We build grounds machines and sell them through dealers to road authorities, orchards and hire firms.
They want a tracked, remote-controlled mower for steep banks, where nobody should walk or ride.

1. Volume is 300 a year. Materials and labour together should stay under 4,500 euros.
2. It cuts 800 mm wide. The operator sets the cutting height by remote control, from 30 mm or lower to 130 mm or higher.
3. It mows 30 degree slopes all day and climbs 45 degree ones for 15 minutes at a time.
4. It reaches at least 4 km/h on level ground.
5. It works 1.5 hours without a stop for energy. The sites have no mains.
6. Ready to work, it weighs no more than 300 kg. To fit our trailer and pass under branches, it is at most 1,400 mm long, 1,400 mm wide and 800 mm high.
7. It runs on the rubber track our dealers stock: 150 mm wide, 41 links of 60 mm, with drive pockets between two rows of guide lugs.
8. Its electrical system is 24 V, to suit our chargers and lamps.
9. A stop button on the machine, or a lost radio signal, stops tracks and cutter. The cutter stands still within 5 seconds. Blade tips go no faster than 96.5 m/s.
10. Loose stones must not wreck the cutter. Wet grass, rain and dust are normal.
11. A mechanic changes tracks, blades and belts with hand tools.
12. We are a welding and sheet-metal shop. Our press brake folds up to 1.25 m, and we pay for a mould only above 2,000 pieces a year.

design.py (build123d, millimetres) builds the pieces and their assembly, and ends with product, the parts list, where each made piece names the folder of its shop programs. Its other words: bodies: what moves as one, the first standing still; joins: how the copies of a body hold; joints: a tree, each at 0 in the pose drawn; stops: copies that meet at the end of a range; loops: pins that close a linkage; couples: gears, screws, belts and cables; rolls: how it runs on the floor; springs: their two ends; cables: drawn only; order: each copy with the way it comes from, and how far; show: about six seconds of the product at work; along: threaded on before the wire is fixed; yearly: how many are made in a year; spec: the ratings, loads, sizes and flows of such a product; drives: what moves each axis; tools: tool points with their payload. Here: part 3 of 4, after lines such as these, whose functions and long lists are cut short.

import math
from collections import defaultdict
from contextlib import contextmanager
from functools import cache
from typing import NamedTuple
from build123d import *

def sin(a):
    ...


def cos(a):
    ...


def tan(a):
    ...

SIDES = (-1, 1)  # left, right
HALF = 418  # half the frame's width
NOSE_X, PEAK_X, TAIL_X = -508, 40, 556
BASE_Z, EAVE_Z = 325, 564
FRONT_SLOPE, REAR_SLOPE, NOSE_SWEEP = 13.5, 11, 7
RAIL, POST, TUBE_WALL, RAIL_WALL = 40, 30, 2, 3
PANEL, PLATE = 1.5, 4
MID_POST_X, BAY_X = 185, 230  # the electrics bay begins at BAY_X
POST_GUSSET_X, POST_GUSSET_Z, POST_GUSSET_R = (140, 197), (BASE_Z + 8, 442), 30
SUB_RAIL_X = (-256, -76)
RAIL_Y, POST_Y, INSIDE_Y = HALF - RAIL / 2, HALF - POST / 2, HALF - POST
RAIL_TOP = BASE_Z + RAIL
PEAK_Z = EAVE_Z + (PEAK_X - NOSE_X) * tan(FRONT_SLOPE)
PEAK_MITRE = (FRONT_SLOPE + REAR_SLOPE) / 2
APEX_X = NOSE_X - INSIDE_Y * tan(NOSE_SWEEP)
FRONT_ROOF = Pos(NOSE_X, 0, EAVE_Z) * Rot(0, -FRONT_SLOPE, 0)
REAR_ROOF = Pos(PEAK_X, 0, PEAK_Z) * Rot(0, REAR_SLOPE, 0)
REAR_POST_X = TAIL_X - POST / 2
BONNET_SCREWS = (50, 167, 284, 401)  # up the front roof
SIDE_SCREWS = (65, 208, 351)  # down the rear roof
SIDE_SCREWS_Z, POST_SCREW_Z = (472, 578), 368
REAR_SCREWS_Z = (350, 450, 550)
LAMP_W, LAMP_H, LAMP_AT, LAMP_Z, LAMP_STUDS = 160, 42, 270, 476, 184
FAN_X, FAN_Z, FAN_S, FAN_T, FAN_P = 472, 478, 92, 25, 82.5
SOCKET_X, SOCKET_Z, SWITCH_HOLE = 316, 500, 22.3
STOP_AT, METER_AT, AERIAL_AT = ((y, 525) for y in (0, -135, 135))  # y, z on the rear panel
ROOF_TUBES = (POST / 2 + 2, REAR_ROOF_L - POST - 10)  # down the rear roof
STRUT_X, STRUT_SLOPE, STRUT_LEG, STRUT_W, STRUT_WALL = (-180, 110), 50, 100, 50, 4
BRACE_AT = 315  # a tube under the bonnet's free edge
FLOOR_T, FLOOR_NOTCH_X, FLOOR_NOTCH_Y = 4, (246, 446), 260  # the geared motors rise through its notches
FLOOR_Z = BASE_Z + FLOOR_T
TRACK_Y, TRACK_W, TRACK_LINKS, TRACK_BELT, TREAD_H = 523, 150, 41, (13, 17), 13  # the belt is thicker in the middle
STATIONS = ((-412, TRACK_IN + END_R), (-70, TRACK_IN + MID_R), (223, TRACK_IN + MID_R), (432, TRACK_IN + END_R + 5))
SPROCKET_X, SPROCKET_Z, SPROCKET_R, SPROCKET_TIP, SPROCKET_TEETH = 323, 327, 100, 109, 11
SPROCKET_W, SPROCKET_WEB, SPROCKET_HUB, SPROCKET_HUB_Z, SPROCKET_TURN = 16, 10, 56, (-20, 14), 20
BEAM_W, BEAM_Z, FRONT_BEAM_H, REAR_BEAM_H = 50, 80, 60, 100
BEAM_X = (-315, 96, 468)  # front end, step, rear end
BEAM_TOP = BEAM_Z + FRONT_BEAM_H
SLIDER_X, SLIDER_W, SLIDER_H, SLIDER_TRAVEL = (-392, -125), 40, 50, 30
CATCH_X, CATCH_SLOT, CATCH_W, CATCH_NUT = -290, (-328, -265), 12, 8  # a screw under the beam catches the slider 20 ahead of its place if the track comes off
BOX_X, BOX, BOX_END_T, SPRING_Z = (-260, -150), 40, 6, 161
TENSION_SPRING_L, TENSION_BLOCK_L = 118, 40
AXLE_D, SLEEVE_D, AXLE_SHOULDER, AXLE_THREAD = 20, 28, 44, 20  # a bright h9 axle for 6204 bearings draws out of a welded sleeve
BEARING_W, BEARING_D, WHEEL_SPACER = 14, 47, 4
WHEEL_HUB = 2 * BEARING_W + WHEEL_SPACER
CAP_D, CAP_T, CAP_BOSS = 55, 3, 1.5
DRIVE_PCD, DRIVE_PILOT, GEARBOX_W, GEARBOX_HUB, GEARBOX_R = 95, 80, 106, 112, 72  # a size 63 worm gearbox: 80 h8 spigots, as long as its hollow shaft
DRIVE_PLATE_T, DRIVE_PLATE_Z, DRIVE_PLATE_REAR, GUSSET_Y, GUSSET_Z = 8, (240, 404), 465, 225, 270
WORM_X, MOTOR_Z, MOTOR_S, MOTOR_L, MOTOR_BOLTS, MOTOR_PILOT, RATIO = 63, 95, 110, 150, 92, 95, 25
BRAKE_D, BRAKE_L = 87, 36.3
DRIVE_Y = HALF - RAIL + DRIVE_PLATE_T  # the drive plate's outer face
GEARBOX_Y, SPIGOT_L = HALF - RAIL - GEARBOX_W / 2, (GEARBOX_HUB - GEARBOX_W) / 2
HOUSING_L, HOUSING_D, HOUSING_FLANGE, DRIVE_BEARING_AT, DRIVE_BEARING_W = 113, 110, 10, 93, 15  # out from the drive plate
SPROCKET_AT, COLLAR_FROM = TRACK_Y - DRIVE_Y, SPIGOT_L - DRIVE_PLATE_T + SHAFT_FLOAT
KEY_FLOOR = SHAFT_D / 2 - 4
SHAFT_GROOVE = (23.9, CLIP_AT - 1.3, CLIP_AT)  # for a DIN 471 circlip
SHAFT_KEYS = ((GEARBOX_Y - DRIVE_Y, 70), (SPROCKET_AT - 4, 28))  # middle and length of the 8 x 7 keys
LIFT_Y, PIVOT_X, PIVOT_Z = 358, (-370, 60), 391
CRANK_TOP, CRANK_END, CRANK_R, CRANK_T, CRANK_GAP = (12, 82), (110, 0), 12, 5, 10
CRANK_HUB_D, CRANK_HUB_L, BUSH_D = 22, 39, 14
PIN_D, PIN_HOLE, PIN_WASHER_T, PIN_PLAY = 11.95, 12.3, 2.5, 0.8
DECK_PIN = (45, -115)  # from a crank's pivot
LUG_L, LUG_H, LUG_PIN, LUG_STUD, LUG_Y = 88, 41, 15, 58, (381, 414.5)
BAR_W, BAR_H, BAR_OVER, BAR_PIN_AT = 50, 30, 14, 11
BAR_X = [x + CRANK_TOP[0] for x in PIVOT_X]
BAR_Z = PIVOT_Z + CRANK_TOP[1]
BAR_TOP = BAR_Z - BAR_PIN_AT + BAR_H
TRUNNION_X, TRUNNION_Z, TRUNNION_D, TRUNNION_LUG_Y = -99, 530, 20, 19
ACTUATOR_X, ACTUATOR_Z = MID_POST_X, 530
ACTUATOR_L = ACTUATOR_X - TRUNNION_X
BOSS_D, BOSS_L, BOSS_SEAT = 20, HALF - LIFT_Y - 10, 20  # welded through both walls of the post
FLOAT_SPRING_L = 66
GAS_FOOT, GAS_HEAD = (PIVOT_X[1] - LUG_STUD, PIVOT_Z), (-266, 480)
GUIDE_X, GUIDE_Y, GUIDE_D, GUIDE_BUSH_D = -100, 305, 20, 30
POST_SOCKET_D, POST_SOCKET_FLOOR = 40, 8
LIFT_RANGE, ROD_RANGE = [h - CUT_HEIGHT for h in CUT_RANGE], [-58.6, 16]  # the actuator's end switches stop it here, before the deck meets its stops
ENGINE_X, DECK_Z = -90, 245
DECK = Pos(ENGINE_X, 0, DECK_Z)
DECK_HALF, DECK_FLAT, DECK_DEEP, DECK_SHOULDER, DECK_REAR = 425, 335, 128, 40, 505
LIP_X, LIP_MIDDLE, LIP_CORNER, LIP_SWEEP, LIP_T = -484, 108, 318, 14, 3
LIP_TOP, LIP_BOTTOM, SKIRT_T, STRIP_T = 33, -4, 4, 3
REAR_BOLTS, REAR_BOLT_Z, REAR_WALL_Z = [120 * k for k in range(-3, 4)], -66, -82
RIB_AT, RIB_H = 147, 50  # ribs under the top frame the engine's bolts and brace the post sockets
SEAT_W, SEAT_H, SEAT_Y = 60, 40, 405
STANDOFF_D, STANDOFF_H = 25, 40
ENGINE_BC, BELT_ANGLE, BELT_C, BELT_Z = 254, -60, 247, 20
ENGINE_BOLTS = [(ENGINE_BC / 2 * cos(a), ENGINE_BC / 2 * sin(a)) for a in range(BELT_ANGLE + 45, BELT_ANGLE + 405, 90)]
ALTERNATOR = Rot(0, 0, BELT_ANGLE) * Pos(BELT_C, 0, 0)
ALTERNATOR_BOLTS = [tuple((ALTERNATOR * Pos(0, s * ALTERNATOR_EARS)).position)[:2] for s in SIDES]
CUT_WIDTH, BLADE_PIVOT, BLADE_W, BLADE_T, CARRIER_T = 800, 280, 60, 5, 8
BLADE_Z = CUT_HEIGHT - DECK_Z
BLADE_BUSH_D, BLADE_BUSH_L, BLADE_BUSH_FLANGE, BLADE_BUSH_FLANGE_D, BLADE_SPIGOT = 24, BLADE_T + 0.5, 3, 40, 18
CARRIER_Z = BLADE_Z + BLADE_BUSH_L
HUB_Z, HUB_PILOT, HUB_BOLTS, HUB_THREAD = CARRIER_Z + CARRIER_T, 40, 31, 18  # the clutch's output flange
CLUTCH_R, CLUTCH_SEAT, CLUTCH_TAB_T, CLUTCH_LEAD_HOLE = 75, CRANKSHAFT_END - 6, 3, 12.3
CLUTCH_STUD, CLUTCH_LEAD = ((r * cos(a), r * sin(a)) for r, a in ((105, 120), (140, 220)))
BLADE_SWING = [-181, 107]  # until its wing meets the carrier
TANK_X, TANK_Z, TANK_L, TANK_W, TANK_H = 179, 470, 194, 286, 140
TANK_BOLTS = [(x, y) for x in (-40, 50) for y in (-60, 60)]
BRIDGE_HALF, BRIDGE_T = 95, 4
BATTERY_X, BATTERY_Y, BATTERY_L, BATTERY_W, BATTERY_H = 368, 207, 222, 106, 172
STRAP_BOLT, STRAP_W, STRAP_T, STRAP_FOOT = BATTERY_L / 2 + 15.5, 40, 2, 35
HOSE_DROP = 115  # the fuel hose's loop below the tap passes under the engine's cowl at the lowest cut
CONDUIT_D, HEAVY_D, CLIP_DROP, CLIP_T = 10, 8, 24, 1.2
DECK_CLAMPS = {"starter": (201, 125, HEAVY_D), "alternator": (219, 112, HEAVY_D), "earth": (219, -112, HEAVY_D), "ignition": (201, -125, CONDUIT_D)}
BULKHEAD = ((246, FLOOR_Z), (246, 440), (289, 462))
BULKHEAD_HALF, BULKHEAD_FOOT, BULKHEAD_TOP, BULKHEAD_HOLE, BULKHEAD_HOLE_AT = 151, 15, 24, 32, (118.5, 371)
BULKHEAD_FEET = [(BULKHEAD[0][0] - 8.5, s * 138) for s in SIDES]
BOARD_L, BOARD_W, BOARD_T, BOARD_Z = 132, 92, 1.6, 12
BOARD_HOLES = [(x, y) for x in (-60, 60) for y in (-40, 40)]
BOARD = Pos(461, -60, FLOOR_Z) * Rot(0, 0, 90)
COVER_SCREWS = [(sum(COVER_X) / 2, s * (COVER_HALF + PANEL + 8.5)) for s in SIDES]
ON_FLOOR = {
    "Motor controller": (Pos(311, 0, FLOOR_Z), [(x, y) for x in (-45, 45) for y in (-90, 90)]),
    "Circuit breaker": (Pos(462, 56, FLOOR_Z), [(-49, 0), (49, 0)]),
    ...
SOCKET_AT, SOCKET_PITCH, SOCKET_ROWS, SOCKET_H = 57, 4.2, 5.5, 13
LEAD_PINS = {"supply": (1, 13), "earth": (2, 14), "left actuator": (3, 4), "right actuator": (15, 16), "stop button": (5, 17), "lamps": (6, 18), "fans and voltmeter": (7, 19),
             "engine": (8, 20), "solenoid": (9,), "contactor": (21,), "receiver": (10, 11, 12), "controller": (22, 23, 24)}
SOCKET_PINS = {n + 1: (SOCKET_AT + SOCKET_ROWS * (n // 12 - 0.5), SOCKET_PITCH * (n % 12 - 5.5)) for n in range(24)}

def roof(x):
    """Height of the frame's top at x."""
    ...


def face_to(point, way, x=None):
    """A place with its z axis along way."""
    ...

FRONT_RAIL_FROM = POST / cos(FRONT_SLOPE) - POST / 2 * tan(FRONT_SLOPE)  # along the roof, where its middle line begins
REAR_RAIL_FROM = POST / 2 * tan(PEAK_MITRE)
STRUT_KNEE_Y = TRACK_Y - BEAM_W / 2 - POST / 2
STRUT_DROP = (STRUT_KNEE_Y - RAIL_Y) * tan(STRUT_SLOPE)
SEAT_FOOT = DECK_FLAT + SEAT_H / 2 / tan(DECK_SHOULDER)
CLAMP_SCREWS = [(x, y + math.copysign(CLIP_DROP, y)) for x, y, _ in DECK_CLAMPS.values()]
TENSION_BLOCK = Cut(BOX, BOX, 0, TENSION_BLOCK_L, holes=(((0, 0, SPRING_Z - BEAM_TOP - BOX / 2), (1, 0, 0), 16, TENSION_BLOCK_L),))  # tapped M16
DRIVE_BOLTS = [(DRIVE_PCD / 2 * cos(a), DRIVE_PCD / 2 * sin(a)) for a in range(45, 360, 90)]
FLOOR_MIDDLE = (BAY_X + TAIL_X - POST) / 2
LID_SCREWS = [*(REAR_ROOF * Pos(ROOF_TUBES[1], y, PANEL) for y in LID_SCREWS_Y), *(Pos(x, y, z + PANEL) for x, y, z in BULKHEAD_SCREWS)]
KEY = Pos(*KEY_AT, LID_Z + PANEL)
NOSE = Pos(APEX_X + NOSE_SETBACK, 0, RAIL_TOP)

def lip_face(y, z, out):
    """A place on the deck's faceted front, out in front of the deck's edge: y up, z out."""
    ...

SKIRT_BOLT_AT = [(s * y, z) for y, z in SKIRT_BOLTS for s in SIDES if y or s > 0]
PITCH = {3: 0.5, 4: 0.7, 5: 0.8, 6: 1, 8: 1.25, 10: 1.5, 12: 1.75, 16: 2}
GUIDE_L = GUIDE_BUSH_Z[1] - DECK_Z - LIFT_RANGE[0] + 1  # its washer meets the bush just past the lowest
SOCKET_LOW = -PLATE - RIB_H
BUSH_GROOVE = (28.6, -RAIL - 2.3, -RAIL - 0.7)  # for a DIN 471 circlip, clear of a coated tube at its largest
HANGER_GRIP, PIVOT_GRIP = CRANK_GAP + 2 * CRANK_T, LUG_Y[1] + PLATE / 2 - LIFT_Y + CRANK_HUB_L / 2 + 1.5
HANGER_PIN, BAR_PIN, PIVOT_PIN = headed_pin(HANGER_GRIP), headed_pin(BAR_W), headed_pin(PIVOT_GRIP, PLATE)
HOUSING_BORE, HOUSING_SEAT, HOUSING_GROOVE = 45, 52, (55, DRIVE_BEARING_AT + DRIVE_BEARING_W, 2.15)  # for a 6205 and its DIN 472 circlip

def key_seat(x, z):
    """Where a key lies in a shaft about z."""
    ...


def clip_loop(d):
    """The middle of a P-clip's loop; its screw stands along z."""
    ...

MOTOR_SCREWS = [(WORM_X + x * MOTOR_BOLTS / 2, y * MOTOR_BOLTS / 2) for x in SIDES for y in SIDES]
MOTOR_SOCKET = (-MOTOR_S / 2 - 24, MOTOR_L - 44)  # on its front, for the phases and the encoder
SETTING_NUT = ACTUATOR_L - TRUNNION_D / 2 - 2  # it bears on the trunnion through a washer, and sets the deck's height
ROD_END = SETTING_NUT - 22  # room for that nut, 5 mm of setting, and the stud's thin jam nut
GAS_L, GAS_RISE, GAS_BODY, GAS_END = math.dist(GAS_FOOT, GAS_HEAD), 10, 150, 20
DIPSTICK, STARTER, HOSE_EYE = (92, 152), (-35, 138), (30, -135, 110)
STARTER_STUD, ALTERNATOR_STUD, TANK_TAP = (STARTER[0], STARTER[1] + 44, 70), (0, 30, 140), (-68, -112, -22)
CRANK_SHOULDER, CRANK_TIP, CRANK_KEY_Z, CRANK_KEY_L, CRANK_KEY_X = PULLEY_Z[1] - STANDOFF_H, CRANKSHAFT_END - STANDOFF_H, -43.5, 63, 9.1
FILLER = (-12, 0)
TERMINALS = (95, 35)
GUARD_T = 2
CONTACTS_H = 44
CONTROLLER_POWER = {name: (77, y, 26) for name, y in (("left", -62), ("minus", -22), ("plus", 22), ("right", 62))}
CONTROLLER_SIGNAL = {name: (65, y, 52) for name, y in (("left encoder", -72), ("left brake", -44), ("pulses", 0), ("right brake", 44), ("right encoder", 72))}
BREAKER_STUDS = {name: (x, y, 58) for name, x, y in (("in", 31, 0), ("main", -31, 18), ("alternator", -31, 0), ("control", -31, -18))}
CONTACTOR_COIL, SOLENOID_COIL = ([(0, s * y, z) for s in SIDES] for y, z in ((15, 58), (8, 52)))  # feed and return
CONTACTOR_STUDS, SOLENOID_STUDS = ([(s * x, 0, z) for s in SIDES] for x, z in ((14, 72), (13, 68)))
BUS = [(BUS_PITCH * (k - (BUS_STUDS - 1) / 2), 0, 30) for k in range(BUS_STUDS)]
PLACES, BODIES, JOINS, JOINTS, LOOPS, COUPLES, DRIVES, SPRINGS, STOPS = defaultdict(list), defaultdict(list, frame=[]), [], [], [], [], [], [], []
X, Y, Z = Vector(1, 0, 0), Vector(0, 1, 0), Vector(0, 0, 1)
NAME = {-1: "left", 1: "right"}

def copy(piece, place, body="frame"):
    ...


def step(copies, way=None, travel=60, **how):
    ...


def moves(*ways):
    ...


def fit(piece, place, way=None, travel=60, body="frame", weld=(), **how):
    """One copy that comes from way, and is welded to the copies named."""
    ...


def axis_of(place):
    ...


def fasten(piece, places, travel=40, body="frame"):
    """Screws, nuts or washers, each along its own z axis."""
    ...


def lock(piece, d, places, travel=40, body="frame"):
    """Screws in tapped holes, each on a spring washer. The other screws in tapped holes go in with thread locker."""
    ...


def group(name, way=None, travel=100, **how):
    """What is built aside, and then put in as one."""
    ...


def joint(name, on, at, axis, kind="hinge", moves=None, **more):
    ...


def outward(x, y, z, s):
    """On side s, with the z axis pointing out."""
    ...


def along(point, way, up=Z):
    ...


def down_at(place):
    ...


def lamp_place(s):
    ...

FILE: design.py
def pin(piece, sizes, x, y, z, s, body, then=(), washer_then=()):
    """A headed pin from outside, with its washer and E-clips."""
    head, grooves = outward(x, y, z, s), sizes["grooves"]
    fit(piece, head, body=body, path=moves(s * Y * (5 - sizes["outside"][0][1]), *then))
    fit("Pin washer", head * Pos(0, 0, grooves[0][2] + PIN_PLAY), body=body, path=moves(-s * Y * 14, *washer_then))
    for _, low, _ in grooves:
        fit("E-clip", face_to((head * Pos(0, 0, low)).position, s * Y, -Z), Z, 18, body)


# ---------------------------------------------------------------- the frame: one weldment, MIG welded in a jig
FRONT_BEAMS = {}
with group("frame"):
    cross = fit("Cross member", along((BAY_X - RAIL / 2, RAIL - HALF, BASE_Z + RAIL / 2), Y))
    floor = fit("Floor", Pos(FLOOR_MIDDLE, 0, BASE_Z), X, weld=[cross])
    rear = fit("Rear member", along((REAR_POST_X, -INSIDE_Y, BASE_Z + RAIL / 2), Y), X, weld=[floor])
    fit("Tank bridge", Pos(TANK_X, 0, TANK_Z), Z, weld=[cross])
    rails, posts, rear_posts, nose_rails, front_rails, rear_rails = {}, {}, {}, [], [], []
    for s in SIDES:
        rails[s] = fit("Side rail", Pos(NOSE_X + POST, s * RAIL_Y, BASE_Z + RAIL / 2), s * Y, weld=[cross])
        posts[s] = fit("Front post", along((NOSE_X + POST / 2, s * POST_Y, BASE_Z), Z, -X), -X, weld=[rails[s]])
        nose_rails.append(fit("Nose rail", along((APEX_X + POST - POST / 2 / cos(NOSE_SWEEP), 0, BASE_Z + RAIL / 2), (sin(NOSE_SWEEP), s * cos(NOSE_SWEEP), 0), s * Z), -Z, weld=[posts[s], *nose_rails]))
        rear_posts[s] = fit("Rear post", along((REAR_POST_X, s * POST_Y, BASE_Z), Z, -X), s * Y, weld=[rear])
        web = fit("Drive plate", Pos(SPROCKET_X, s * (DRIVE_Y - DRIVE_PLATE_T / 2), SPROCKET_Z), s * Y, weld=[rails[s], rear, floor])
        gusset = fit("Drive gusset", along((BAY_X - PLATE / 2, s * HALF, BASE_Z), -s * Y), -Z, weld=[cross, rails[s], web])
        fit("Drive cheek", along((SPROCKET_X, s * DRIVE_Y, SPROCKET_Z), s * X), s * Y, weld=[web, rails[s], gusset])
        mid = fit("Mid post", along((MID_POST_X, s * POST_Y, RAIL_TOP), Z, -X), Z, weld=[rails[s]])
        fit("Post gusset", Pos(POST_GUSSET_X[0], s * (HALF + PLATE / 2), POST_GUSSET_Z[0]), s * Y, weld=[mid, rails[s]])
        fit("Actuator boss", outward(ACTUATOR_X, HALF - BOSS_L, ACTUATOR_Z, s), -s * Y, weld=[mid])
        rear_rails.append(fit("Rear roof rail", REAR_ROOF * Pos(REAR_RAIL_FROM, s * POST_Y, -POST / 2), Z, weld=[mid, rear_posts[s]]))
        front_rails.append(fit("Front roof rail", FRONT_ROOF * Pos(FRONT_RAIL_FROM, s * POST_Y, -POST / 2), s * Y, weld=[posts[s], rear_rails[-1]]))
        for x, turn in zip(PIVOT_X, (0, 180)):
            for y in LUG_Y:
                fit("Pivot lug", Pos(x, s * y, PIVOT_Z) * Rot(0, 0, turn), Z, 45, weld=[rails[s]])
    for piece, at in zip(("Roof tube", "Lid tube"), ROOF_TUBES):
        fit(piece, REAR_ROOF * along((at, -INSIDE_Y, -POST / 2), Y), Z, weld=rear_rails)
    fit("Roof tube", FRONT_ROOF * along((BRACE_AT, -INSIDE_Y, -POST / 2), Y), Z, weld=front_rails)
    nose = fit("Nose panel", NOSE, -X, weld=[*nose_rails, *posts.values()])
    for s in SIDES:
        for k in SIDES:
            stud = down_at(lamp_place(s) * Pos(k * LAMP_STUDS / 2, 0, 0))
            fit("Lamp stud", stud, axis_of(stud), 20, weld=[nose])
        sub = fit("Sub rail", Pos(SUB_RAIL_X[0], s * RAIL_Y, BASE_Z - RAIL / 2), -Z, weld=[rails[s]])
        fit("Guide arm", along((GUIDE_X, s * (HALF - RAIL), BASE_Z - RAIL / 2), -s * Y), -Z, weld=[sub])  # a pin of the jig holds its hole in place
        legs = []
        for x, top, under in zip(STRUT_X, (BASE_Z - RAIL, BASE_Z), (sub, rails[s])):
            knee = Vector(x, s * STRUT_KNEE_Y, top - STRUT_DROP)
            strut = fit("Strut", along(knee, (0, -s * cos(STRUT_SLOPE), sin(STRUT_SLOPE)), (0, s * sin(STRUT_SLOPE), cos(STRUT_SLOPE))), -Z, weld=[under])
            legs.append(fit("Strut leg", along(knee - Z * STRUT_LEG, Z, s * Y), -Z, weld=[strut]))
        y = s * TRACK_Y
        FRONT_BEAMS[s] = fit("Front beam", Pos(BEAM_X[0], y, BEAM_Z + FRONT_BEAM_H / 2), s * Y, weld=legs[:1])
        fit("Catch nut", down_at(Pos(CATCH_X, y, BEAM_Z)), -Z, 20, weld=[FRONT_BEAMS[s]])
        cap = fit("Beam cap", Pos(BEAM_X[1] + PLATE / 2, y, BEAM_Z + REAR_BEAM_H / 2) * Rot(0, 0, 90), s * Y, weld=[FRONT_BEAMS[s]])
        beam = fit("Rear beam", Pos(BEAM_X[1] + PLATE, y, BEAM_Z + REAR_BEAM_H / 2), s * Y, weld=[cap, legs[1]])
        fit("Beam cap", Pos(BEAM_X[2] + PLATE / 2, y, BEAM_Z + REAR_BEAM_H / 2) * Rot(0, 0, 90), X, weld=[beam])
        fit("Tension block", Pos(BEAM_X[1] - TENSION_BLOCK_L, y, BEAM_TOP + BOX / 2), Z, weld=[FRONT_BEAMS[s], cap])
        for (x, z), through in zip(STATIONS[1:], (FRONT_BEAMS[s], beam, beam)):
            fit("Axle sleeve", outward(x, TRACK_Y, z, s), s * Y, 100, weld=[through])

# ---------------------------------------------------------------- running gear
WHEEL_JOINTS = defaultdict(list)

for s in SIDES:
    side, y = NAME[s], s * TRACK_Y
    guide = Pos(GUIDE_X, s * GUIDE_Y, BASE_Z)
    fit("Guide bush", guide, Z, 60)
    fit("Bush circlip", guide * Pos(0, 0, BUSH_GROOVE[1] + 0.05), -Z, 20)

    # tensioner: the spring pushes the slider and its wheels forward, against the track, with 9 mm x 221 N/mm = 2 kN
    idler = f"{side} tensioner"

    def on_rod(x):
        return face_to((x, y, SPRING_Z), -X)

    seat_x = BOX_X[1] + TENSION_SPRING_L
    fit("Tension rod", on_rod(BEAM_X[1] - 284), -X, 45)
    fit("Tension nut", on_rod(BEAM_X[1] - TENSION_BLOCK_L), -X, 260)
    fit("Tension nut", on_rod(seat_x + 3 + 2 * 14.8), -X, 230)
    fit("Tension nut", on_rod(seat_x + 3 + 14.8), -X, 215)
    fit("Tension washer", on_rod(seat_x + 3), -X, 200)
    spring = fit("Tension spring", on_rod(seat_x), -X, 200)
    SPRINGS.append({"copy": spring, "from": ["frame", (seat_x, y, SPRING_Z)], "to": [idler, (BOX_X[1], y, SPRING_Z)]})
    with group(idler, -X, 260):
        slider = fit("Slider", Pos(SLIDER_X[0], y, BEAM_Z + FRONT_BEAM_H / 2), body=idler)
        forks = [fit("Fork plate", Pos(STATIONS[0][0], y + k * (SLIDER_W + CRANK_T) / 2, STATIONS[0][1]), k * Y, body=idler, weld=[slider]) for k in SIDES]
        fit("Axle sleeve", outward(STATIONS[0][0], TRACK_Y, STATIONS[0][1], s), s * Y, 100, idler, forks)
        ends = [fit(piece, Pos(x, y, SPRING_Z) * Rot(0, 0, 90), Z, body=idler, weld=[slider]) for piece, x in (("Box front", BOX_X[0] + BOX_END_T / 2), ("Spring seat", BOX_X[1] - BOX_END_T / 2))]
        fit("Spring box", Pos(BOX_X[0] + BOX_END_T, y, SPRING_Z), Z, body=idler, weld=ends)
    lock("Catch screw", 10, [down_at(Pos(CATCH_X, y, BEAM_Z - CATCH_NUT))], 25)
    joint(idler, "frame", (BEAM_X[0], y, BEAM_Z + FRONT_BEAM_H / 2), X, "slide", range=[0, SLIDER_TRAVEL])  # the taut track stops it at 0; it goes on to its catch screw as the track stretches
    STOPS.append({"joint": idler, "at": SLIDER_TRAVEL, "between": [forks[0], FRONT_BEAMS[s]]})

    def fit_wheels(k):
        """The four wheels on one side of the beam."""
        for n, (x, z) in enumerate(STATIONS):
            carrier = "frame" if n else idler
            name, seat = f"{side} wheel {n + 1} {'outer' if k == s else 'inner'}", face_to((x, y + k * AXLE_SHOULDER, z), k * Y)
            with group(name, k * Y, 45):
                disc = fit("Middle wheel" if n in (1, 2) else "End wheel", seat, body=name)
                for at, way in ((0, -k * Y), (WHEEL_HUB - BEARING_W, k * Y)):
                    if at:
                        fit("Bearing spacer", seat * Pos(0, 0, BEARING_W), way, 30, carrier)
                    rings = [copy("Wheel bearing outer", seat * Pos(0, 0, at), name), copy("Wheel bearing inner", seat * Pos(0, 0, at), carrier)]
                    step(rings, way, 30)
                    JOINS.append([rings[0], disc, "press"])
            fasten("Hub cap", [seat * Pos(0, 0, WHEEL_HUB)], 15, carrier)
            fasten("Hub screw", [seat * Pos(0, 0, WHEEL_HUB + CAP_BOSS + CAP_T)], 25, carrier)
            joint(name, carrier, seat.position, Y)
            WHEEL_JOINTS[s].append((name, disc))

    for n, (x, z) in enumerate(STATIONS):
        fit("Axle", outward(x, TRACK_Y, z, s), s * Y, 150, "frame" if n else idler)
    fit_wheels(-s)

    # drive: motor, worm gearbox, keyed shaft, sprocket
    drive, worm_body = f"{side} track", f"{side} motor"
    box = Pos(SPROCKET_X, s * GEARBOX_Y, SPROCKET_Z)
    motor = box * Pos(WORM_X, 0, MOTOR_Z)
    shaft = face_to((SPROCKET_X, s * DRIVE_Y, SPROCKET_Z), s * Y, (cos(SPROCKET_TURN), 0, sin(SPROCKET_TURN)))
    with group(f"{side} geared motor", path=moves(-s * Y * (SPIGOT_L + 1), -Z * 380)):
        gears = [copy("Gearbox case", box), copy("Gearbox wheel", shaft * Pos(0, 0, GEARBOX_Y - DRIVE_Y), drive), copy("Gearbox worm", motor * Pos(0, 0, -MOTOR_Z), worm_body)]
        step(gears)
        unit = [copy("Motor stator", motor), copy("Motor rotor", motor, worm_body), copy("Motor brake", motor)]
        step(unit, Z, 50)
        fasten("Motor screw", [box * Pos(x, v, MOTOR_Z + 12) for x, v in MOTOR_SCREWS], 150)
    housing = outward(SPROCKET_X, DRIVE_Y, SPROCKET_Z, s)
    fit("Bearing housing", housing, s * Y, 45)
    lock("Housing screw", 8, [housing * Pos(u, v, HOUSING_FLANGE) for u, v in DRIVE_BOLTS])
    with group(f"{side} shaft", s * Y, 240):
        fit("Drive shaft", shaft, body=drive)
        fit("Gearbox key", shaft * key_seat(KEY_FLOOR, SHAFT_KEYS[0][0]), Plane(shaft).x_dir, 15, drive)
    fit("Shaft circlip", shaft * Pos(0, 0, SHAFT_GROOVE[1] + 0.05), body=drive, path=moves(-s * Y * 4.6, -Z * 100))
    step([copy("Drive bearing outer", shaft * Pos(0, 0, DRIVE_BEARING_AT)), copy("Drive bearing inner", shaft * Pos(0, 0, DRIVE_BEARING_AT), drive)], s * Y, 70)
    fit("Bearing circlip", housing * Pos(0, 0, HOUSING_GROOVE[1] + 0.05), s * Y, 55)
    fit("Sprocket spacer", shaft * Pos(0, 0, DRIVE_BEARING_AT + DRIVE_BEARING_W), s * Y, 55, drive)
    fit("Sprocket key", shaft * key_seat(KEY_FLOOR, SHAFT_KEYS[1][0]), Plane(shaft).x_dir, 15, drive)
    sprocket = fit("Sprocket", shaft * Pos(0, 0, SPROCKET_AT), s * Y, 45, drive)
    end = shaft * Pos(0, 0, SPROCKET_AT + SPROCKET_HUB_Z[1])
    fasten("Sprocket washer", [end], 15, drive)
    lock("Sprocket bolt", 8, [end * Pos(0, 0, 4)], 25, drive)
    # The endless track goes on before the outer wheels, with the spring's nuts backed off: its 52 of slack lift the lugs over the sprocket's teeth.
    track = fit("Track", Pos(0, y, 0), in_place="wound")
    fit_wheels(s)
    joint(drive, "frame", (SPROCKET_X, y, SPROCKET_Z), Y)
    joint(worm_body, "frame", motor.position, Z)
    COUPLES.append({"follows": worm_body, "drive": drive, "ratio": RATIO, "between": [gears[2], gears[1]], "unit": True})
    COUPLES.extend({"follows": name, "drive": drive, "between": [disc, sprocket], "belt": track} for name, disc in WHEEL_JOINTS[s])
    DRIVES.append({"joint": drive, "by": unit[:2], "rated": 99, "peak": 140, "speed": 720, "brake": True})

# ---------------------------------------------------------------- the deck, with engine and cutter, raised into the frame from below
ENGINE, GENERATOR = DECK * Pos(0, 0, STANDOFF_H), DECK * ALTERNATOR * Pos(0, 0, STANDOFF_H)
with group("deck", -Z, 450):
    deck = fit("Deck", DECK, body="deck")
    fit("Deck lip", DECK, -X, body="deck", weld=[deck])
    deck_rear = DECK * Pos(DECK_REAR, 0, 0) * Rot(0, 0, -90)  # y points to the rear
    tail = fit("Deck step", DECK, Z, body="deck", weld=[deck])
    fit("Deck wall", deck_rear * Pos(0, -PLATE / 2, 0), X, body="deck", weld=[deck, tail])
    sockets = {s: fit("Post socket", Pos(GUIDE_X, s * GUIDE_Y, DECK_Z), Z, 70, "deck", [deck]) for s in SIDES}
    ribs = [fit("Cross rib", DECK * Pos(k * RIB_AT, 0, 0) * Rot(0, 0, 90), -Z, 130, "deck", [deck]) for k in SIDES]
    for s in SIDES:
        fit("Long rib", DECK * Pos(0, s * RIB_AT, 0), -Z, 130, "deck", [deck, *ribs])
        fit("Long rib", DECK * Pos(0, s * (GUIDE_Y - (POST_SOCKET_D + PLATE) / 2), 0), -Z, 130, "deck", [deck, *ribs, sockets[s]])
    fit("Clutch stud", down_at(DECK * Pos(*CLUTCH_STUD, -PLATE)), -Z, 20, "deck", [deck])
    for s in SIDES:
        for x in PIVOT_X:
            seat = fit("Hanger seat", along((x + DECK_PIN[0], s * SEAT_FOOT, DECK_Z - SEAT_H / 2), s * Y), Z, body="deck", weld=[deck])
            for k in SIDES:
                fit("Deck lug", Pos(x + DECK_PIN[0], s * LIFT_Y + k * (CRANK_GAP + CRANK_T) / 2, PIVOT_Z + DECK_PIN[1]), Z, body="deck", weld=[seat])
    for p in ENGINE_BOLTS + ALTERNATOR_BOLTS:
        fit("Standoff", DECK * Pos(*p), Z, body="deck", weld=[deck])
    for s in SIDES:
        fit("Guide post", Pos(GUIDE_X, s * GUIDE_Y, DECK_Z), Z, 70, "deck")
    lock("Post bolt", 12, [down_at(Pos(GUIDE_X, s * GUIDE_Y, DECK_Z + SOCKET_LOW)) for s in SIDES], body="deck")
    fit("Cable gland", DECK * Pos(*CLUTCH_LEAD), Z, 15, "deck")
    fit("Gland nut", down_at(DECK * Pos(*CLUTCH_LEAD, -PLATE)), -Z, 70, "deck")
    with group("engine", Z, 130):
        engine = [copy("Crankcase", ENGINE, "deck"), copy("Crankshaft", ENGINE, "rotor"), *(copy(piece, ENGINE, "deck") for piece in ("Engine cowl", "Muffler", "Oil cap"))]
        step(engine)
        fit("Tail pipe", ENGINE, -X, 40, "deck", [engine[3]])
        fit("Crankshaft key", ENGINE * key_seat(CRANK_KEY_X, CRANK_KEY_Z), X, 15, "rotor")
        pulley = fit("Engine pulley", DECK, -Z, 120, "rotor")
    lock("Engine bolt", 10, [down_at(DECK * Pos(*p, -PLATE)) for p in ENGINE_BOLTS], 70, "deck")
    alternator = [copy("Alternator body", GENERATOR, "deck"), copy("Alternator rotor", GENERATOR, "alternator")]
    step(alternator, Z, 60)
    v_belt = fit("V-belt", DECK * Rot(0, 0, BELT_ANGLE) * Pos(0, 0, BELT_Z), body="deck", in_place="wound")  # it opens at any link, so the engine stays on
    fasten("Alternator bolt", [down_at(DECK * Pos(*p, -PLATE)) for p in ALTERNATOR_BOLTS], 80, "deck")
    fasten("Washer M10", [DECK * Pos(*p, STANDOFF_H + 12) for p in ALTERNATOR_BOLTS], 20, "deck")
    fasten("Lock nut M10", [DECK * Pos(*p, STANDOFF_H + 14) for p in ALTERNATOR_BOLTS], 20, "deck")
    # The clutch lets go when its current is cut, and its 15 N m brake stops the cutter's 0.19 kg m2 in 3 s.
    step([copy("Clutch field", DECK, "deck"), copy("Clutch rotor", DECK, "rotor")], -Z, 100)
    fasten("Washer M12", [down_at(DECK * Pos(0, 0, CLUTCH_SEAT))], 40, "rotor")
    lock("Crankshaft bolt", 12, [down_at(DECK * Pos(0, 0, CLUTCH_SEAT - 2.5))], 70, "rotor")
    with group("cutter", -Z, 60):
        carrier = fit("Blade carrier", DECK * Pos(0, 0, CARRIER_Z), body="rotor")
        for n, turn in enumerate((0, 180)):
            pivot = DECK * Rot(0, 0, turn) * Pos(BLADE_PIVOT, 0, BLADE_Z)
            fit("Blade", pivot, -Z, 40, f"blade {n + 1}")
            JOINS.append([fit("Blade bush", pivot, -Z, 20, "rotor"), carrier, "press"])
            fasten("Washer M12", [pivot * Pos(0, 0, BLADE_BUSH_L + CARRIER_T)], 15, "rotor")
            lock("Blade bolt", 12, [pivot * Pos(0, 0, BLADE_BUSH_L + CARRIER_T + 2.5)], 30, "rotor")  # class 10.9
            joint(f"blade {n + 1}", "rotor", pivot.position, Z, range=BLADE_SWING, holds_by="load")  # flung out by the rotor; it swings back when it strikes a stone
    lock("Carrier bolt", 10, [down_at(DECK * Pos(k * HUB_BOLTS, 0, CARRIER_Z)) for k in SIDES], body="rotor")
    fit("Skirt", DECK, -X, 30, "deck")
    fit("Skirt strip", DECK, -X, 30, "deck")
    fit("Rear flap", deck_rear * Pos(0, SKIRT_T / 2, 0), X, 30, "deck")
    fit("Flap strip", deck_rear * Pos(0, SKIRT_T + STRIP_T / 2, 0), X, 30, "deck")
    lips = [DECK * lip_face(y, z, 0) for y, z in SKIRT_BOLT_AT]
    fasten("Washer M8", [p * Pos(0, 0, LIP_T + SKIRT_T + STRIP_T) for p in lips], 15, "deck")
    flaps = [DECK * face_to((DECK_REAR - PLATE, y, REAR_BOLT_Z), X) for y in REAR_BOLTS]
    fasten("Skirt screw", [p * Pos(0, 0, LIP_T + SKIRT_T + STRIP_T + 1.6) for p in lips] + [p * Pos(0, 0, PLATE + SKIRT_T + STRIP_T) for p in flaps], 30, "deck")
    fasten("Lock nut M8", [down_at(p) for p in lips + flaps], 18, "deck")
tops = [Pos(GUIDE_X, s * GUIDE_Y, DECK_Z + GUIDE_L) for s in SIDES]
fasten("Post washer", tops, 15, "deck")
fasten("Post screw", [p * Pos(0, 0, 1.5) for p in tops], 25, "deck")
joint("deck lift", "frame", (GUIDE_X, -GUIDE_Y, BASE_Z), Z, "slide", "deck", range=LIFT_RANGE)
joint("rotor", "deck", ENGINE.position, -Z)
joint("alternator", "deck", GENERATOR.position, -Z)
COUPLES.append({"follows": "alternator", "drive": "rotor", "between": [alternator[1], pulley], "belt": v_belt})
DRIVES.append({"joint": "rotor", "by": engine[:2], "rated": 28, "peak": 30, "speed": 13500})  # governed at 2250 rpm: 94 m/s at the tips

# ---------------------------------------------------------------- the lift: on each side two bell cranks, coupled by a bar that an actuator pushes
for s in SIDES:
    side, y = NAME[s], s * LIFT_Y
    bar, cranks = f"{side} bar", [f"{side} {end} crank" for end in ("front", "rear")]
    plates_y = LIFT_Y + HANGER_GRIP / 2
    for x, crank, way_in in zip(PIVOT_X, cranks, (moves(Z * 45), moves(Z * 100, -X * 60, Z * 50, s * Y * 150))):
        hanger = crank.replace("crank", "hanger")
        top, low = Vector(x + CRANK_END[0], y, PIVOT_Z + CRANK_END[1]), Vector(x + DECK_PIN[0], y, PIVOT_Z + DECK_PIN[1])
        with group(crank, path=way_in):
            hubs = [outward(x + u, LIFT_Y, PIVOT_Z + v, s) for u, v in ((0, 0), CRANK_TOP)]
            plates = [copy("Crank plate", Pos(x, y + k * (CRANK_GAP + CRANK_T) / 2, PIVOT_Z), crank) for k in SIDES]
            step(plates)
            names = [fit("Crank hub", hub, s * Y, 45, crank, plates) for hub in hubs]
            for hub, name in zip(hubs, names):
                JOINS.extend([bush, name, "press"] for bush in fasten("Crank bush", [p * Pos(0, 0, CRANK_HUB_L / 2) for p in (hub, down_at(hub))], 20, crank))
            way = (low - top).normalized()
            fit("Hanger", along(top, way, way.cross(Y)), -Z, 40, hanger)
            pin("Hanger pin", HANGER_PIN, top.X, plates_y, top.Z, s, crank)
        pin("Pivot pin", PIVOT_PIN, x, LUG_Y[1] + PLATE / 2, PIVOT_Z, s, "frame", washer_then=[-X * 60])
        pin("Hanger pin", HANGER_PIN, low.X, plates_y, low.Z, s, "deck", [-X * 90])
        joint(crank, "frame", (x, y, PIVOT_Z), Y)
        joint(hanger, crank, top, Y)
        LOOPS.append({"between": [hanger, "deck"], "at": tuple(low), "axis": tuple(Y)})
    with group(bar, Z, 40):
        channel = fit("Coupling bar", down_at(Pos(BAR_X[0] - BAR_OVER, y, BAR_TOP)), body=bar)
        for k in SIDES:
            fit("Trunnion lug", Pos(TRUNNION_X, y + k * TRUNNION_LUG_Y, TRUNNION_Z), Z, body=bar, weld=[channel])
    for x in BAR_X:
        pin("Bar pin", BAR_PIN, x, LIFT_Y + BAR_W / 2, BAR_Z, s, bar)
    joint(bar, cranks[0], (BAR_X[0], y, BAR_Z), Y)
    LOOPS.append({"between": [bar, cranks[1]], "at": (BAR_X[1], y, BAR_Z), "axis": tuple(Y)})

    case, ram, eye = f"{side} actuator", f"{side} lift", Pos(ACTUATOR_X, y, ACTUATOR_Z)

    def on_stud(out):
        return face_to((ACTUATOR_X - out, y, ACTUATOR_Z), -X)

    fit("Trunnion", outward(TRUNNION_X, LIFT_Y, TRUNNION_Z, s), s * Y, 60, ram)
    actuator = [copy("Actuator housing", eye, case), copy("Actuator rod", eye, ram)]
    step(actuator, path=moves(Z * 35, -s * Y * 80, X * 150, Z * 200))
    fit("Stud nut", on_stud(ROD_END), Z, 50, ram)
    fit("Lock nut M10", down_at(on_stud(SETTING_NUT)), Z, 50, ram)
    fit("Washer M10", on_stud(SETTING_NUT), Z, 50, ram)
    fit("Actuator stud", on_stud(ROD_END + 132), body=ram, path=moves(-X * 80, s * Y * 120))
    fit("Shoulder screw", down_at(outward(ACTUATOR_X, HALF - BOSS_L + BOSS_SEAT, ACTUATOR_Z, s)), -s * Y, 60)
    beyond = ACTUATOR_L + TRUNNION_D / 2
    fit("Washer M10", on_stud(beyond), -X, 100, ram)
    fit("Float spring", on_stud(beyond + 2), -X, 100, ram)
    fit("Washer M10", on_stud(beyond + 2 + FLOAT_SPRING_L), -X, 30, ram)
    fit("Lock nut M10", on_stud(beyond + 4 + FLOAT_SPRING_L), -X, 30, ram)
    joint(case, "frame", eye.position, Y)
    joint(ram, case, eye.position, -X, "slide", range=ROD_RANGE)
    LOOPS.append({"between": [ram, bar], "at": (TRUNNION_X, y, TRUNNION_Z), "axis": tuple(Y)})
    # Each of the two bears 0.5 kN at the highest cut and 1.9 kN at the lowest; the gas spring takes half of that. It has no brake: its screw locks itself
    DRIVES.append({"joint": ram, "by": actuator, "rated": 2500, "peak": 2500, "speed": 5, "brake": True})

    tube, piston = f"{side} gas spring", f"{side} gas spring rod"
    way = Vector(GAS_HEAD[0] - GAS_FOOT[0], 0, GAS_HEAD[1] - GAS_FOOT[1]).normalized()
    foot = along((GAS_FOOT[0], s * (LIFT_Y + BAR_W / 2), GAS_FOOT[1]), way, s * Y)
    head = foot * Pos(GAS_L, 0, 0)
    ends = [copy("Ball stud", foot), copy("Ball socket", foot, tube), copy("Ball socket", head * Rot(0, 0, 180), piston), copy("Ball stud", head, bar)]
    step([copy("Gas spring tube", foot, tube), copy("Gas spring rod", foot, piston), *ends], path=moves(s * Y * 12.2, Z * 40, s * Y * 60))
    for place, body in ((foot, "frame"), (head, bar)):
        fit("Lock nut M6", down_at(place * Pos(0, 0, -PLATE)), body=body, path=moves(-s * Y * 14, Z * (45 if body == "frame" else -45), -s * Y * 40))
    joint(tube, "frame", (foot * Pos(0, 0, GAS_RISE)).position, Y)  # both ends are ball joints that move in one plane
    joint(piston, tube, (foot * Pos(GAS_BODY, 0, GAS_RISE)).position, way, "slide", range=[195 - GAS_L, 305 - GAS_L])
    LOOPS.append({"between": [piston, bar], "at": tuple((head * Pos(0, 0, GAS_RISE)).position), "axis": tuple(Y)})

# ---------------------------------------------------------------- electrics, tank and panels
BATTERIES = [Pos(BATTERY_X, s * BATTERY_Y, FLOOR_Z) * Rot(0, 0, 90 - 90 * s) for s in SIDES]  # their terminals outward, away from the tank
for s, place in zip(SIDES, BATTERIES):
    battery = fit("Battery", place, Z, 360)
    feet = [place * Pos(k * STRAP_BOLT, 0, 0) for k in SIDES]
    fasten("Strap spacer", feet, 200)
    with group(f"{NAME[s]} strap", path=moves(Z * 180, -X * 30, Z * 200)):
        strap = fit("Battery strap", place)
        JOINS.append([fit("Battery pad", place, -Z, 180), strap, "glue"])
    fasten("Bolt M6", [down_at(p * Pos(0, 0, -FLOOR_T)) for p in feet], 55)
    fasten("Lock nut M6", [p * Pos(0, 0, STRAP_FOOT + STRAP_T) for p in feet], 180)
    JOINS.extend([boot, battery, "press"] for boot in fasten("Terminal boot", [place * Pos(k * TERMINALS[0], TERMINALS[1], BATTERY_H) for k in SIDES], 20))
for name, (place, holes) in ON_FLOOR.items():
    fit(name, place, Z, 120)
    fasten("Screw M4", [place * Pos(*p, 3) for p in holes], 200)
fasten("Board standoff", [BOARD * Pos(*p) for p in BOARD_HOLES], 200)
fit("Control board", BOARD * Pos(0, 0, BOARD_Z), Z, 40)
fasten("Screw M4", [BOARD * Pos(*p, BOARD_Z + BOARD_T) for p in BOARD_HOLES], 200)
fit("Board cover", BOARD, Z, 60)
fasten("Screw M4", [BOARD * Pos(*p, PANEL) for p in COVER_SCREWS], 60)
with group("bulkhead", Z, 370):
    fit("Bulkhead", Pos())
    fasten("Bulkhead grommet", [face_to((BULKHEAD[0][0], s * BULKHEAD_HOLE_AT[0], BULKHEAD_HOLE_AT[1]), -X) for s in SIDES], 15)
fasten("Screw M4", [Pos(*p, FLOOR_Z + PANEL) for p in BULKHEAD_FEET], 20)

CLAMPS = {}
for (name, (_, y, d)), screw in zip(DECK_CLAMPS.items(), CLAMP_SCREWS):
    place = face_to((*screw, RAIL_TOP + CLIP_T), -Z, (-y, 0, 0))
    fit("Conduit clip" if d == CONDUIT_D else "Cable clip", place, Z, 20)
    fasten("Screw M4", [Pos(*screw, RAIL_TOP + CLIP_T)], 20)
    CLAMPS[name] = (place * Pos(*clip_loop(d))).position

TANK = Pos(TANK_X, 0, TANK_Z)
fit("Fuel tank", TANK, Z, 230)
for x, y in TANK_BOLTS:
    fit("Tank bolt", down_at(TANK * Pos(x, y, -BRIDGE_T)), path=moves(-Z * 70, *([-X * (x - TANK_BOLTS[0][0])] if x > 0 else []), Y * math.copysign(160, y)))
fit("Fuel cap", TANK * Pos(*FILLER, TANK_H), Z, 20)

CLIPS = {}
for s in SIDES:
    lamp = lamp_place(s)
    step([copy(piece, lamp) for piece in ("Lamp housing", "Lamp reflector", "Lamp lens")], -axis_of(lamp), 20)
    fasten("Lock nut M5", [down_at(lamp * Pos(k * LAMP_STUDS / 2, 0, -3)) for k in SIDES], 15)
    CLIPS[s] = [rail * face_to((at, s * INSIDE_Y, -POST / 2), -s * Y, (s, 0, 0)) for rail, screws in ((REAR_ROOF, SIDE_SCREWS[:1]), (FRONT_ROOF, BONNET_SCREWS[::-1])) for at in screws]
    fasten("Panel screw", [outward(NOSE_X + POST / 2 + 6, HALF, POST_SCREW_Z, s)], 20)
    fasten("Conduit clip", CLIPS[s], 20)
    fasten("Panel screw", [p * Pos(0, 0, CLIP_T) for p in CLIPS[s]], 20)


def panel_nut(place, piece="Panel nut"):
    fasten(piece, [down_at(place * Pos(0, 0, -PANEL))], 45)


FANS = {s: face_to((FAN_X, s * HALF, FAN_Z), -s * Y) for s in SIDES}
SOCKETS = {s: outward(SOCKET_X, HALF + PANEL, SOCKET_Z, s) for s in SIDES}
for s in SIDES:
    with group(f"{NAME[s]} panel", s * Y, 60):
        panel = fit("Side panel", Pos(FAN_X, s * (HALF + PANEL / 2), FAN_Z))
        corners = [FANS[s] * Pos(u * FAN_P / 2, v * FAN_P / 2) for u in SIDES for v in SIDES]
        JOINS.extend([stud, panel, "weld"] for stud in fasten("Fan stud", corners, 20))
        fit("Fan guard", FANS[s], -s * Y, 45)
        step([copy(piece, FANS[s] * Pos(0, 0, GUARD_T)) for piece in ("Fan frame", "Fan rotor")], -s * Y, 45)
        fit("Fan guard", FANS[s] * Pos(0, 0, GUARD_T + FAN_T), -s * Y, 20)
        fasten("Lock nut M4", [p * Pos(0, 0, 2 * GUARD_T + FAN_T) for p in corners], 15)
        fit("Charging socket", SOCKETS[s], s * Y, 30)
        panel_nut(SOCKETS[s])
    fasten("Panel screw", [*(REAR_ROOF * outward(at, HALF + PANEL, -POST / 2, s) for at in SIDE_SCREWS), *(outward(REAR_POST_X, HALF + PANEL, z, s) for z in SIDE_SCREWS_Z)], 20)

STOP, METER, AERIAL = (face_to((TAIL_X + PANEL, *p), X) for p in (STOP_AT, METER_AT, AERIAL_AT))
with group("rear panel", X, 70):
    fit("Rear panel", Pos(TAIL_X + PANEL / 2, 0, BASE_Z) * Rot(0, 0, 90))
    fit("Stop button", STOP, X, 30)
    fit("Stop button head", STOP, X, 30)
    panel_nut(STOP, "Stop contacts")
    fit("Voltmeter", METER, X, 50)
    panel_nut(METER)
    fit("Aerial", AERIAL, X, 30)
    panel_nut(AERIAL, "Aerial nut")
fasten("Panel screw", [face_to((TAIL_X + PANEL, s * POST_Y, z), X) for s in SIDES for z in REAR_SCREWS_Z], 20)

with group("bay lid", Z, 110):
    fit("Bay lid", Pos())
    fit("Key switch", KEY, Z, 30)
    panel_nut(KEY, "Key contacts")
fasten("Panel screw", LID_SCREWS, 20)

fit("Bonnet", FRONT_ROOF, axis_of(FRONT_ROOF), 50)
fasten("Panel screw", [FRONT_ROOF * outward(at, HALF + PANEL, -POST / 2, s) for s in SIDES for at in BONNET_SCREWS], 20)


def copies(piece, shape):
    return [place * shape for place in PLACES[piece]]


# ================================================================ wiring and fuel hose; in the bay
CABLES = []
RED, DARK, CONDUIT, SIGNAL = "red rubber", "black rubber", "black plastic", "grey plastic"


def run(body, d, corners):
    """Straight lengths between the corners, each bent to three and a half diameters."""
    p = [Vector(*q) for q in corners]
    ways = [(b - a).normalized() for a, b in zip(p, p[1:])]
    through = [(p[0], ways[0])]
    for corner, u, v in zip(p[1:], ways, ways[1:]):
        back = 3.5 * d * tan(u.get_angle(v) / 2) + 1
        through += [(corner - u * back, u), (corner + v * back, v)]
    return [[body, tuple(point), tuple(way)] for point, way in [*through, (p[-1], ways[-1])]]


def cable(d, finish, corners, body=None, beyond=()):
    """Along the frame; with a body, it goes on there after a free loop."""
    CABLES.append({"d": d, "finish": finish, "through": run("frame", d, corners) + (run(body, d, beyond) if body else [])})


def spot(place, *point):
    return (place * Pos(*point)).position


def terminal(unit, point):
    return spot(ON_FLOOR[unit][0], *point)


def socket(lead, k=0):
    return spot(BOARD, *SOCKET_PINS[LEAD_PINS[lead][k]], BOARD_Z + BOARD_T + SOCKET_H)


def over(point, z):
    return Vector(point.X, point.Y, z)


def rise(point, z, *then):
    """Up from a terminal to the height z, and on at that height."""
    return [point, over(point, z), *(Vector(*p, z) for p in then)]


def arch(start, end, z, *by):
    return [*rise(start, z, *by), over(end, z), end]


def from_below(start, end, z0, z1):
    return [start, over(start, z0), over(end, z1), end]


def contact(place, y):
    return spot(place, y, -19, -PANEL - CONTACTS_H + 12)


def key_pole(x):
    return spot(KEY, x, 0, -PANEL - CONTACTS_H)


EARTH, PLUS = ([terminal(bar, p) for p in BUS] for bar in ("Earth bar", "Plus bar"))
POWER, SIGNALS = ({name: terminal("Motor controller", p) for name, p in table.items()} for table in (CONTROLLER_POWER, CONTROLLER_SIGNAL))
BREAKER = {name: terminal("Circuit breaker", p) for name, p in BREAKER_STUDS.items()}
CONTACTOR, SOLENOID = [terminal("Contactor", p) for p in CONTACTOR_STUDS], [terminal("Starter solenoid", p) for p in SOLENOID_STUDS]
POLES = {(s, k): Vector(BATTERY_X + k * TERMINALS[0], s * (BATTERY_Y + TERMINALS[1]), FLOOR_Z + BATTERY_H + 8) for s in SIDES for k in SIDES}

# batteries, breaker, contactor and controller, 16 mm2 for 135 A
cable(8, RED, arch(POLES[-1, -1], POLES[1, -1], 560, (325, -185), (325, 185)))
cable(8, DARK, arch(POLES[-1, 1], EARTH[4], 560))
cable(8, RED, arch(POLES[1, 1], BREAKER["in"], 556))
cable(8, RED, arch(BREAKER["main"], PLUS[0], 460, (505, 140)))
cable(8, RED, arch(PLUS[1], CONTACTOR[1], 440, (500, 150)))
cable(8, RED, arch(CONTACTOR[0], POWER["plus"], 435))
cable(8, DARK, arch(POWER["minus"], EARTH[5], 420, (490, -130)))
cable(8, RED, arch(PLUS[2], SOLENOID[1], 480, (490, 135)))

# the board's supply, and what it switches or reads in the bay
cable(4, RED, [*rise(BREAKER["control"], 530, (key_pole(-5).X, 150)), over(key_pole(-5), 530), key_pole(-5)])
cable(4, RED, arch(socket("supply"), key_pole(5), 540))
cable(4, DARK, arch(socket("earth"), EARTH[3], 390, (500, -60), (500, -200)))
cable(5, SIGNAL, from_below(socket("stop button"), contact(STOP, 0), 400, 470))
cable(4, SIGNAL, from_below(socket("fans and voltmeter"), spot(METER, 0, -11, -30), 400, 490))
cable(4, SIGNAL, arch(socket("contactor"), terminal("Contactor", CONTACTOR_COIL[0]), 420))
cable(4, SIGNAL, arch(socket("solenoid"), terminal("Starter solenoid", SOLENOID_COIL[0]), 425))
cable(4, DARK, arch(terminal("Contactor", CONTACTOR_COIL[1]), EARTH[3], 495, (507, -130)))
cable(4, DARK, arch(terminal("Starter solenoid", SOLENOID_COIL[1]), EARTH[3], 505, (507, -130)))
cable(4, SIGNAL, arch(socket("controller"), SIGNALS["pulses"], 410))
cable(4, SIGNAL, arch(socket("receiver"), terminal("Receiver", (12, 0, 16)), 460))
cable(3, DARK, [*rise(terminal("Receiver", (-12, 0, 16)), AERIAL_AT[1], (445, AERIAL_AT[0])), spot(AERIAL, 0, 0, -12)])

for s, bars in zip(SIDES, ((EARTH[0], PLUS[4]), (EARTH[1], PLUS[5]))):
    side = NAME[s]
    motor = Pos(SPROCKET_X + WORM_X, s * GEARBOX_Y, SPROCKET_Z + MOTOR_Z)
    plug = spot(motor, MOTOR_SOCKET[0] + 12, -s * 18, MOTOR_SOCKET[1])
    for k in (-1, 0, 1):  # each phase is a 10 mm2 core of its own, for 60 A
        end = plug + (0, 0, 16 + 8 * k)
        cable(7, DARK, [*rise(POWER[side] + (0, 10 * k, 0), end.Z, (end.X, s * 215)), end])
    cable(6, SIGNAL, [*rise(SIGNALS[f"{side} encoder"], plug.Z + 38, (plug.X, s * 225)), plug + (0, 0, 38)])
    brake = spot(motor, 0, -s * BRAKE_D / 2, MOTOR_L + 16)
    cable(4, SIGNAL, [*rise(SIGNALS[f"{side} brake"], brake.Z, (brake.X, s * 240)), brake])
    fan = spot(FANS[s], 0, 0, GUARD_T + FAN_T)
    cable(3, DARK, [*rise(socket("fans and voltmeter"), 515, (492, s * 140), (492, s * 265)), (fan.X, s * 300, fan.Z), fan])
    for k, bar, finish in zip(SIDES, bars, (DARK, RED)):
        pin = spot(SOCKETS[s], 0, 0, -20) + X * 5 * k
        z = 572 + 6 * k + 2 * s
        cable(4, finish, [pin, pin - s * Y * 25, (295 + 5 * k, s * 355, 520), (295 + 5 * k, s * 300, z), (350, s * (250 + 4 * k), z), (bar.X - 25, s * (250 + 4 * k), z - 15), over(bar, z - 50), bar])

    # to the actuator, with a bow for its swing
    gland = Vector(ACTUATOR_X - 15, s * (LIFT_Y - 10), ACTUATOR_Z + 48)
    cable(6, DARK, [*rise(socket(f"{side} actuator"), 570, (300, s * 180), (250, s * 260))], f"{side} actuator", [gland + X * 15, gland])

    # in conduit under the roof rails and down the front post, to the lamp
    hung = [spot(clip, *clip_loop(CONDUIT_D)) for clip in CLIPS[s]]
    lamp = spot(lamp_place(s), 0, 0, -46)
    post = Vector(NOSE_X + POST + 12, hung[0].Y, roof(NOSE_X + POST + 12) - (POST / 2 + CLIP_DROP) / cos(FRONT_SLOPE))
    peak = Vector(PEAK_X, hung[0].Y, PEAK_Z - (POST / 2 + CLIP_DROP) / cos(PEAK_MITRE))
    cable(CONDUIT_D, CONDUIT, [*rise(socket("lamps"), 560), (330, s * 170, 578), (260, s * 265, 584), (175, s * 375, 625), hung[0] + (hung[0] - peak).normalized() * 25, peak, post,
                               over(post, 395), (-400, s * 300, 445), lamp - axis_of(lamp_place(s)) * 75, lamp])


# to the deck: each is clamped on the cross member, and has a loop beyond for the whole lift
def clamped(name):
    """Through the bulkhead's grommet, and the clamp."""
    return [CLAMPS[name] + X * (x - CLAMPS[name].X) for x in (BULKHEAD[0][0] + 30, BAY_X - RAIL)]


starter, charger, carburettor = spot(ENGINE, *STARTER_STUD), spot(GENERATOR, *ALTERNATOR_STUD), spot(ENGINE, -215, -140, 64)
case, loom = spot(ENGINE, 124, 0, 57), spot(ENGINE, -235, -160, 64)
cable(HEAVY_D, RED, [*rise(SOLENOID[0], 430, (314, 125)), *clamped("starter")], "deck", [starter + (70, 70, 100), starter + (0, 50, 60), starter + Y * 45, starter])
cable(HEAVY_D, RED, [*rise(BREAKER["alternator"], 445, (335, 108)), *clamped("alternator")], "deck", [charger + (75, 25, -50), charger + (60, 0, 50), charger + Z * 50, charger])
cable(HEAVY_D, DARK, [*rise(EARTH[2], 445, (515, -135), (335, -112)), *clamped("earth")], "deck", [case + (35, -5, 55), case + (45, 15, 30), case])
cable(CONDUIT_D, CONDUIT, [*rise(socket("engine"), 410, (395, -125), (330, -125)), *clamped("ignition")], "deck",
      [(30, -285, 480), (-70, -250, 480), (-100, -250, 400), (-180, -250, 355), loom - Y * 80, loom])
lead = spot(DECK, *CLUTCH_LEAD, -30)  # the clutch's lead branches off the engine's conduit
coil_end = spot(DECK, *(v * CLUTCH_R / math.hypot(*CLUTCH_LEAD) for v in CLUTCH_LEAD), -30)
CABLES.append({"d": 5, "finish": DARK, "through": run("deck", 5, [loom, loom - Y * 30, loom + (0, -30, -62), lead + Z * 72, lead, coil_end])})
tap, eye = spot(TANK, *TANK_TAP), spot(ENGINE, *HOSE_EYE)
cable(10, DARK, [tap, tap - Z * HOSE_DROP, tap + (-40, 0, -HOSE_DROP)], "deck", [eye + X * 8, eye - X * 25, carburettor + X * 195, carburettor])


S235, BLACK, ZINC = "mild steel S235", "#17181b gloss paint", "zinc steel"
GEARBOX = "worm gearbox size 63, 25:1, 130 N m, hollow shaft 25, with bearings and lip seals"
MOTOR = "brushless servo motor 24 V 800 W, 5.1 N m at 1500 rpm, 3000 rpm at most, 110 flange, encoder, thermistor, 4 N m spring brake"
CLUTCH = "electromagnetic blade clutch with spring brake, 24 V 2 A, 80 N m, brake 15 N m, bore 25.4"
PETROL_ENGINE = "petrol engine 452 cc with 24 V starter motor, vertical shaft 25.4, fuel pump, automatic choke, governed at 2250 rpm"
GENERATOR_NAME = "alternator 28 V 1500 W with regulator and A pulley"
ACTUATOR = "electric linear actuator 24 V 3 A, 2500 N, 5 mm/s, stroke 75 between end switches, M10 rod end"
GAS_SPRING = "gas spring 8/18, stroke 110, length 305, 300 N, ball sockets"
TANK_NAME = "steel fuel tank 7.1 l with vented cap and tap"
LAMP = "LED lamp 24 V 18 W, 160 x 42, flush mount, IP67"
FAN = "splash-proof fan 92 mm, 24 V 3 W, IP55"
STOP_NAME = "emergency stop button 22 mm, 40 mm head, twist release, with contact block"
KEY_NAME = "ignition key switch M22, off and on, with 16 A contact block"
WHEEL_BEARING, DRIVE_BEARING = "sealed ball bearing 6204-2RS, 20 x 47 x 14", "sealed ball bearing 6205-2RS, 25 x 52 x 15"


def made(folder, material=S235, finish=BLACK, **more):
    return {"folder": folder, "material": material, "finish": finish, **more}


def bought(name, material, finish, grams, **more):
    return {"bought": name, "material": material, "finish": finish, "grams": grams, **more}


def thread(d, start, run, male=False, pitch=None):
    return {"male": male, "d": d, "pitch": pitch or PITCH[d], "from": tuple(start), "to": tuple(Vector(start) + run)}


BARREL, COLLAR = thread(22, (0, 0, -0.5), -Z * 12.5, True, 1.5), thread(22, (0, 0, 0), Z * 13, pitch=1.5)
PIECES = {
    "Cross member": made("cross_member"),
    "Floor": made("floor"),
    "Rear member": made("rear_member"),
    "Tank bridge": made("tank_bridge"),
    "Side rail": made("side_rail"),
    "Front post": made("front_post"),
    "Nose rail": made("nose_rail"),
    "Rear post": made("rear_post"),
    "Axle sleeve": made("axle_sleeve"),
    "Drive gusset": made("drive_gusset"),
    "Drive cheek": made("drive_cheek"),
    "Mid post": made("mid_post"),
    "Post gusset": made("post_gusset"),
    "Actuator boss": made("actuator_boss"),
    "Rear roof rail": made("rear_roof_rail"),
    "Front roof rail": made("front_roof_rail"),
    "Pivot lug": made("pivot_lug"),
    "Roof tube": made("roof_tube"),
    "Lid tube": made("lid_tube"),
    "Sub rail": made("sub_rail"),
    "Guide arm": made("guide_arm"),
    "Strut": made("strut"),
    "Strut leg": made("strut_leg"),
    "Front beam": made("front_beam"),
    "Beam cap": made("beam_cap"),
    "Rear beam": made("rear_beam"),
    "Tension block": made("tension_block", threads=[thread(16, TENSION_BLOCK.holes[0][0], X * TENSION_BLOCK_L)]),
    "Slider": made("slider"),
    "Fork plate": made("fork_plate"),
    "Box front": made("box_front"),
    "Spring seat": made("spring_seat"),
    "Spring box": made("spring_box"),
    "Deck lip": made("deck_lip"),
    "Deck wall": made("deck_wall"),
    "Deck step": made("deck_step"),
    "Cross rib": made("cross_rib"),
    "Long rib": made("long_rib"),
    "Tail pipe": made("tail_pipe", finish="black paint"),
    "Hanger seat": made("hanger_seat"),
    "Deck lug": made("deck_lug"),
    "Standoff": made("standoff"),
    "Post socket": made("post_socket"),
    "Blade carrier": made("blade_carrier"),
    "Skirt strip": made("skirt_strip"),
    "Flap strip": made("flap_strip"),
    "Crank plate": made("crank_plate"),
    "Crank hub": made("crank_hub"),
    "Hanger": made("hanger"),
    "Coupling bar": made("coupling_bar"),
    "Trunnion lug": made("trunnion_lug"),
    "Battery strap": made("battery_strap"),
    "Nose panel": made("nose_panel", "steel DC01"),
    "Side panel": made("side_panel", "steel DC01"),
    "Rear panel": made("rear_panel", "steel DC01"),
    "Bonnet": made("bonnet", "steel DC01"),
    "Bay lid": made("bay_lid", "steel DC01"),
    "Bulkhead": made("bulkhead", "steel DC01"),
    "Board cover": made("board_cover", "steel DC01"),
    "Drive plate": made("drive_plate", "structural steel S355"),
    "Deck": made("deck", "structural steel S355"),
    "Axle": made("axle", "steel C45", "blackened steel"),
    "Guide bush": made("guide_bush", "acetal (POM)", "black plastic"),
    "End wheel": made("end_wheel", "PBT-GF30", "#2b2c30 plastic"),
    "Middle wheel": made("middle_wheel", "PBT-GF30", "#2b2c30 plastic"),
    "Bearing spacer": made("bearing_spacer", "free-cutting steel 11SMnPb30", ZINC),
    "Hub cap": made("hub_cap", "free-cutting steel 11SMnPb30", ZINC),
    "Sprocket spacer": made("sprocket_spacer", "free-cutting steel 11SMnPb30", ZINC),
    "Trunnion": made("trunnion", "free-cutting steel 11SMnPb30", ZINC),
    "Hanger pin": made("hanger_pin", "alloy steel 42CrMo4", ZINC),
    "Bar pin": made("bar_pin", "alloy steel 42CrMo4", ZINC),
    "Pivot pin": made("pivot_pin", "alloy steel 42CrMo4", ZINC),
    "Bearing housing": made("bearing_housing", "aluminium 6061-T6", "black anodised aluminium"),
    "Drive shaft": made("drive_shaft", "alloy steel 42CrMo4", ZINC),
    "Blade bush": made("blade_bush", "alloy steel 42CrMo4", ZINC),
    "Sprocket": made("sprocket", "ductile iron"),
    "Guide post": made("guide_post", "alloy steel 42CrMo4", ZINC),
    "Blade": made("blade", "wear steel 450 HB"),
    "Skirt": made("skirt", "rubber EPDM", "dark grey rubber"),
    "Rear flap": made("rear_flap", "rubber EPDM", "dark grey rubber"),
    "Control board": made("control_board", "FR4", "green"),
    "Track": bought("rubber track 150 x 60 x 41, steel cord", "rubber", "#4a4b50 rubber", 11500),
    "Tension spring": bought("die spring 40 x 20, free length 127, 221 N/mm", "spring steel", "#b4623c paint", 490),
    "Float spring": bought("compression spring 20 x 2.5, free length 69, 9 N/mm", "spring steel", "blackened steel", 23),
    "Wheel bearing outer": bought(WHEEL_BEARING, "bearing steel 100Cr6", "steel", 76),
    "Wheel bearing inner": bought(WHEEL_BEARING, "bearing steel 100Cr6", "steel", 30),
    "Drive bearing outer": bought(DRIVE_BEARING, "bearing steel 100Cr6", "steel", 88),
    "Drive bearing inner": bought(DRIVE_BEARING, "bearing steel 100Cr6", "steel", 40),
    "Gearbox case": bought(GEARBOX, "aluminium A380", "dark grey paint", 3500, threads=[*(thread(8, (x, s * GEARBOX_W / 2, z), -s * Y * 17) for s in SIDES for x, z in DRIVE_BOLTS), *(thread(8, (*p, MOTOR_Z), -Z * 14) for p in MOTOR_SCREWS)]),
    "Gearbox wheel": bought(GEARBOX, "bronze on steel", "bronze", 1950),
    "Gearbox worm": bought(GEARBOX, "hardened steel", "steel", 750),
    "Motor stator": bought(MOTOR, "aluminium, steel and copper", "black paint", 4200),
    "Motor rotor": bought(MOTOR, "steel and magnets", "steel", 2000),
    "Motor brake": bought(MOTOR, "steel", "black paint", 1000),
    "Crankcase": bought(PETROL_ENGINE, "aluminium A380", "cast aluminium", 25600, threads=[thread(10, (*p, 0), Z * 22) for p in ENGINE_BOLTS]),
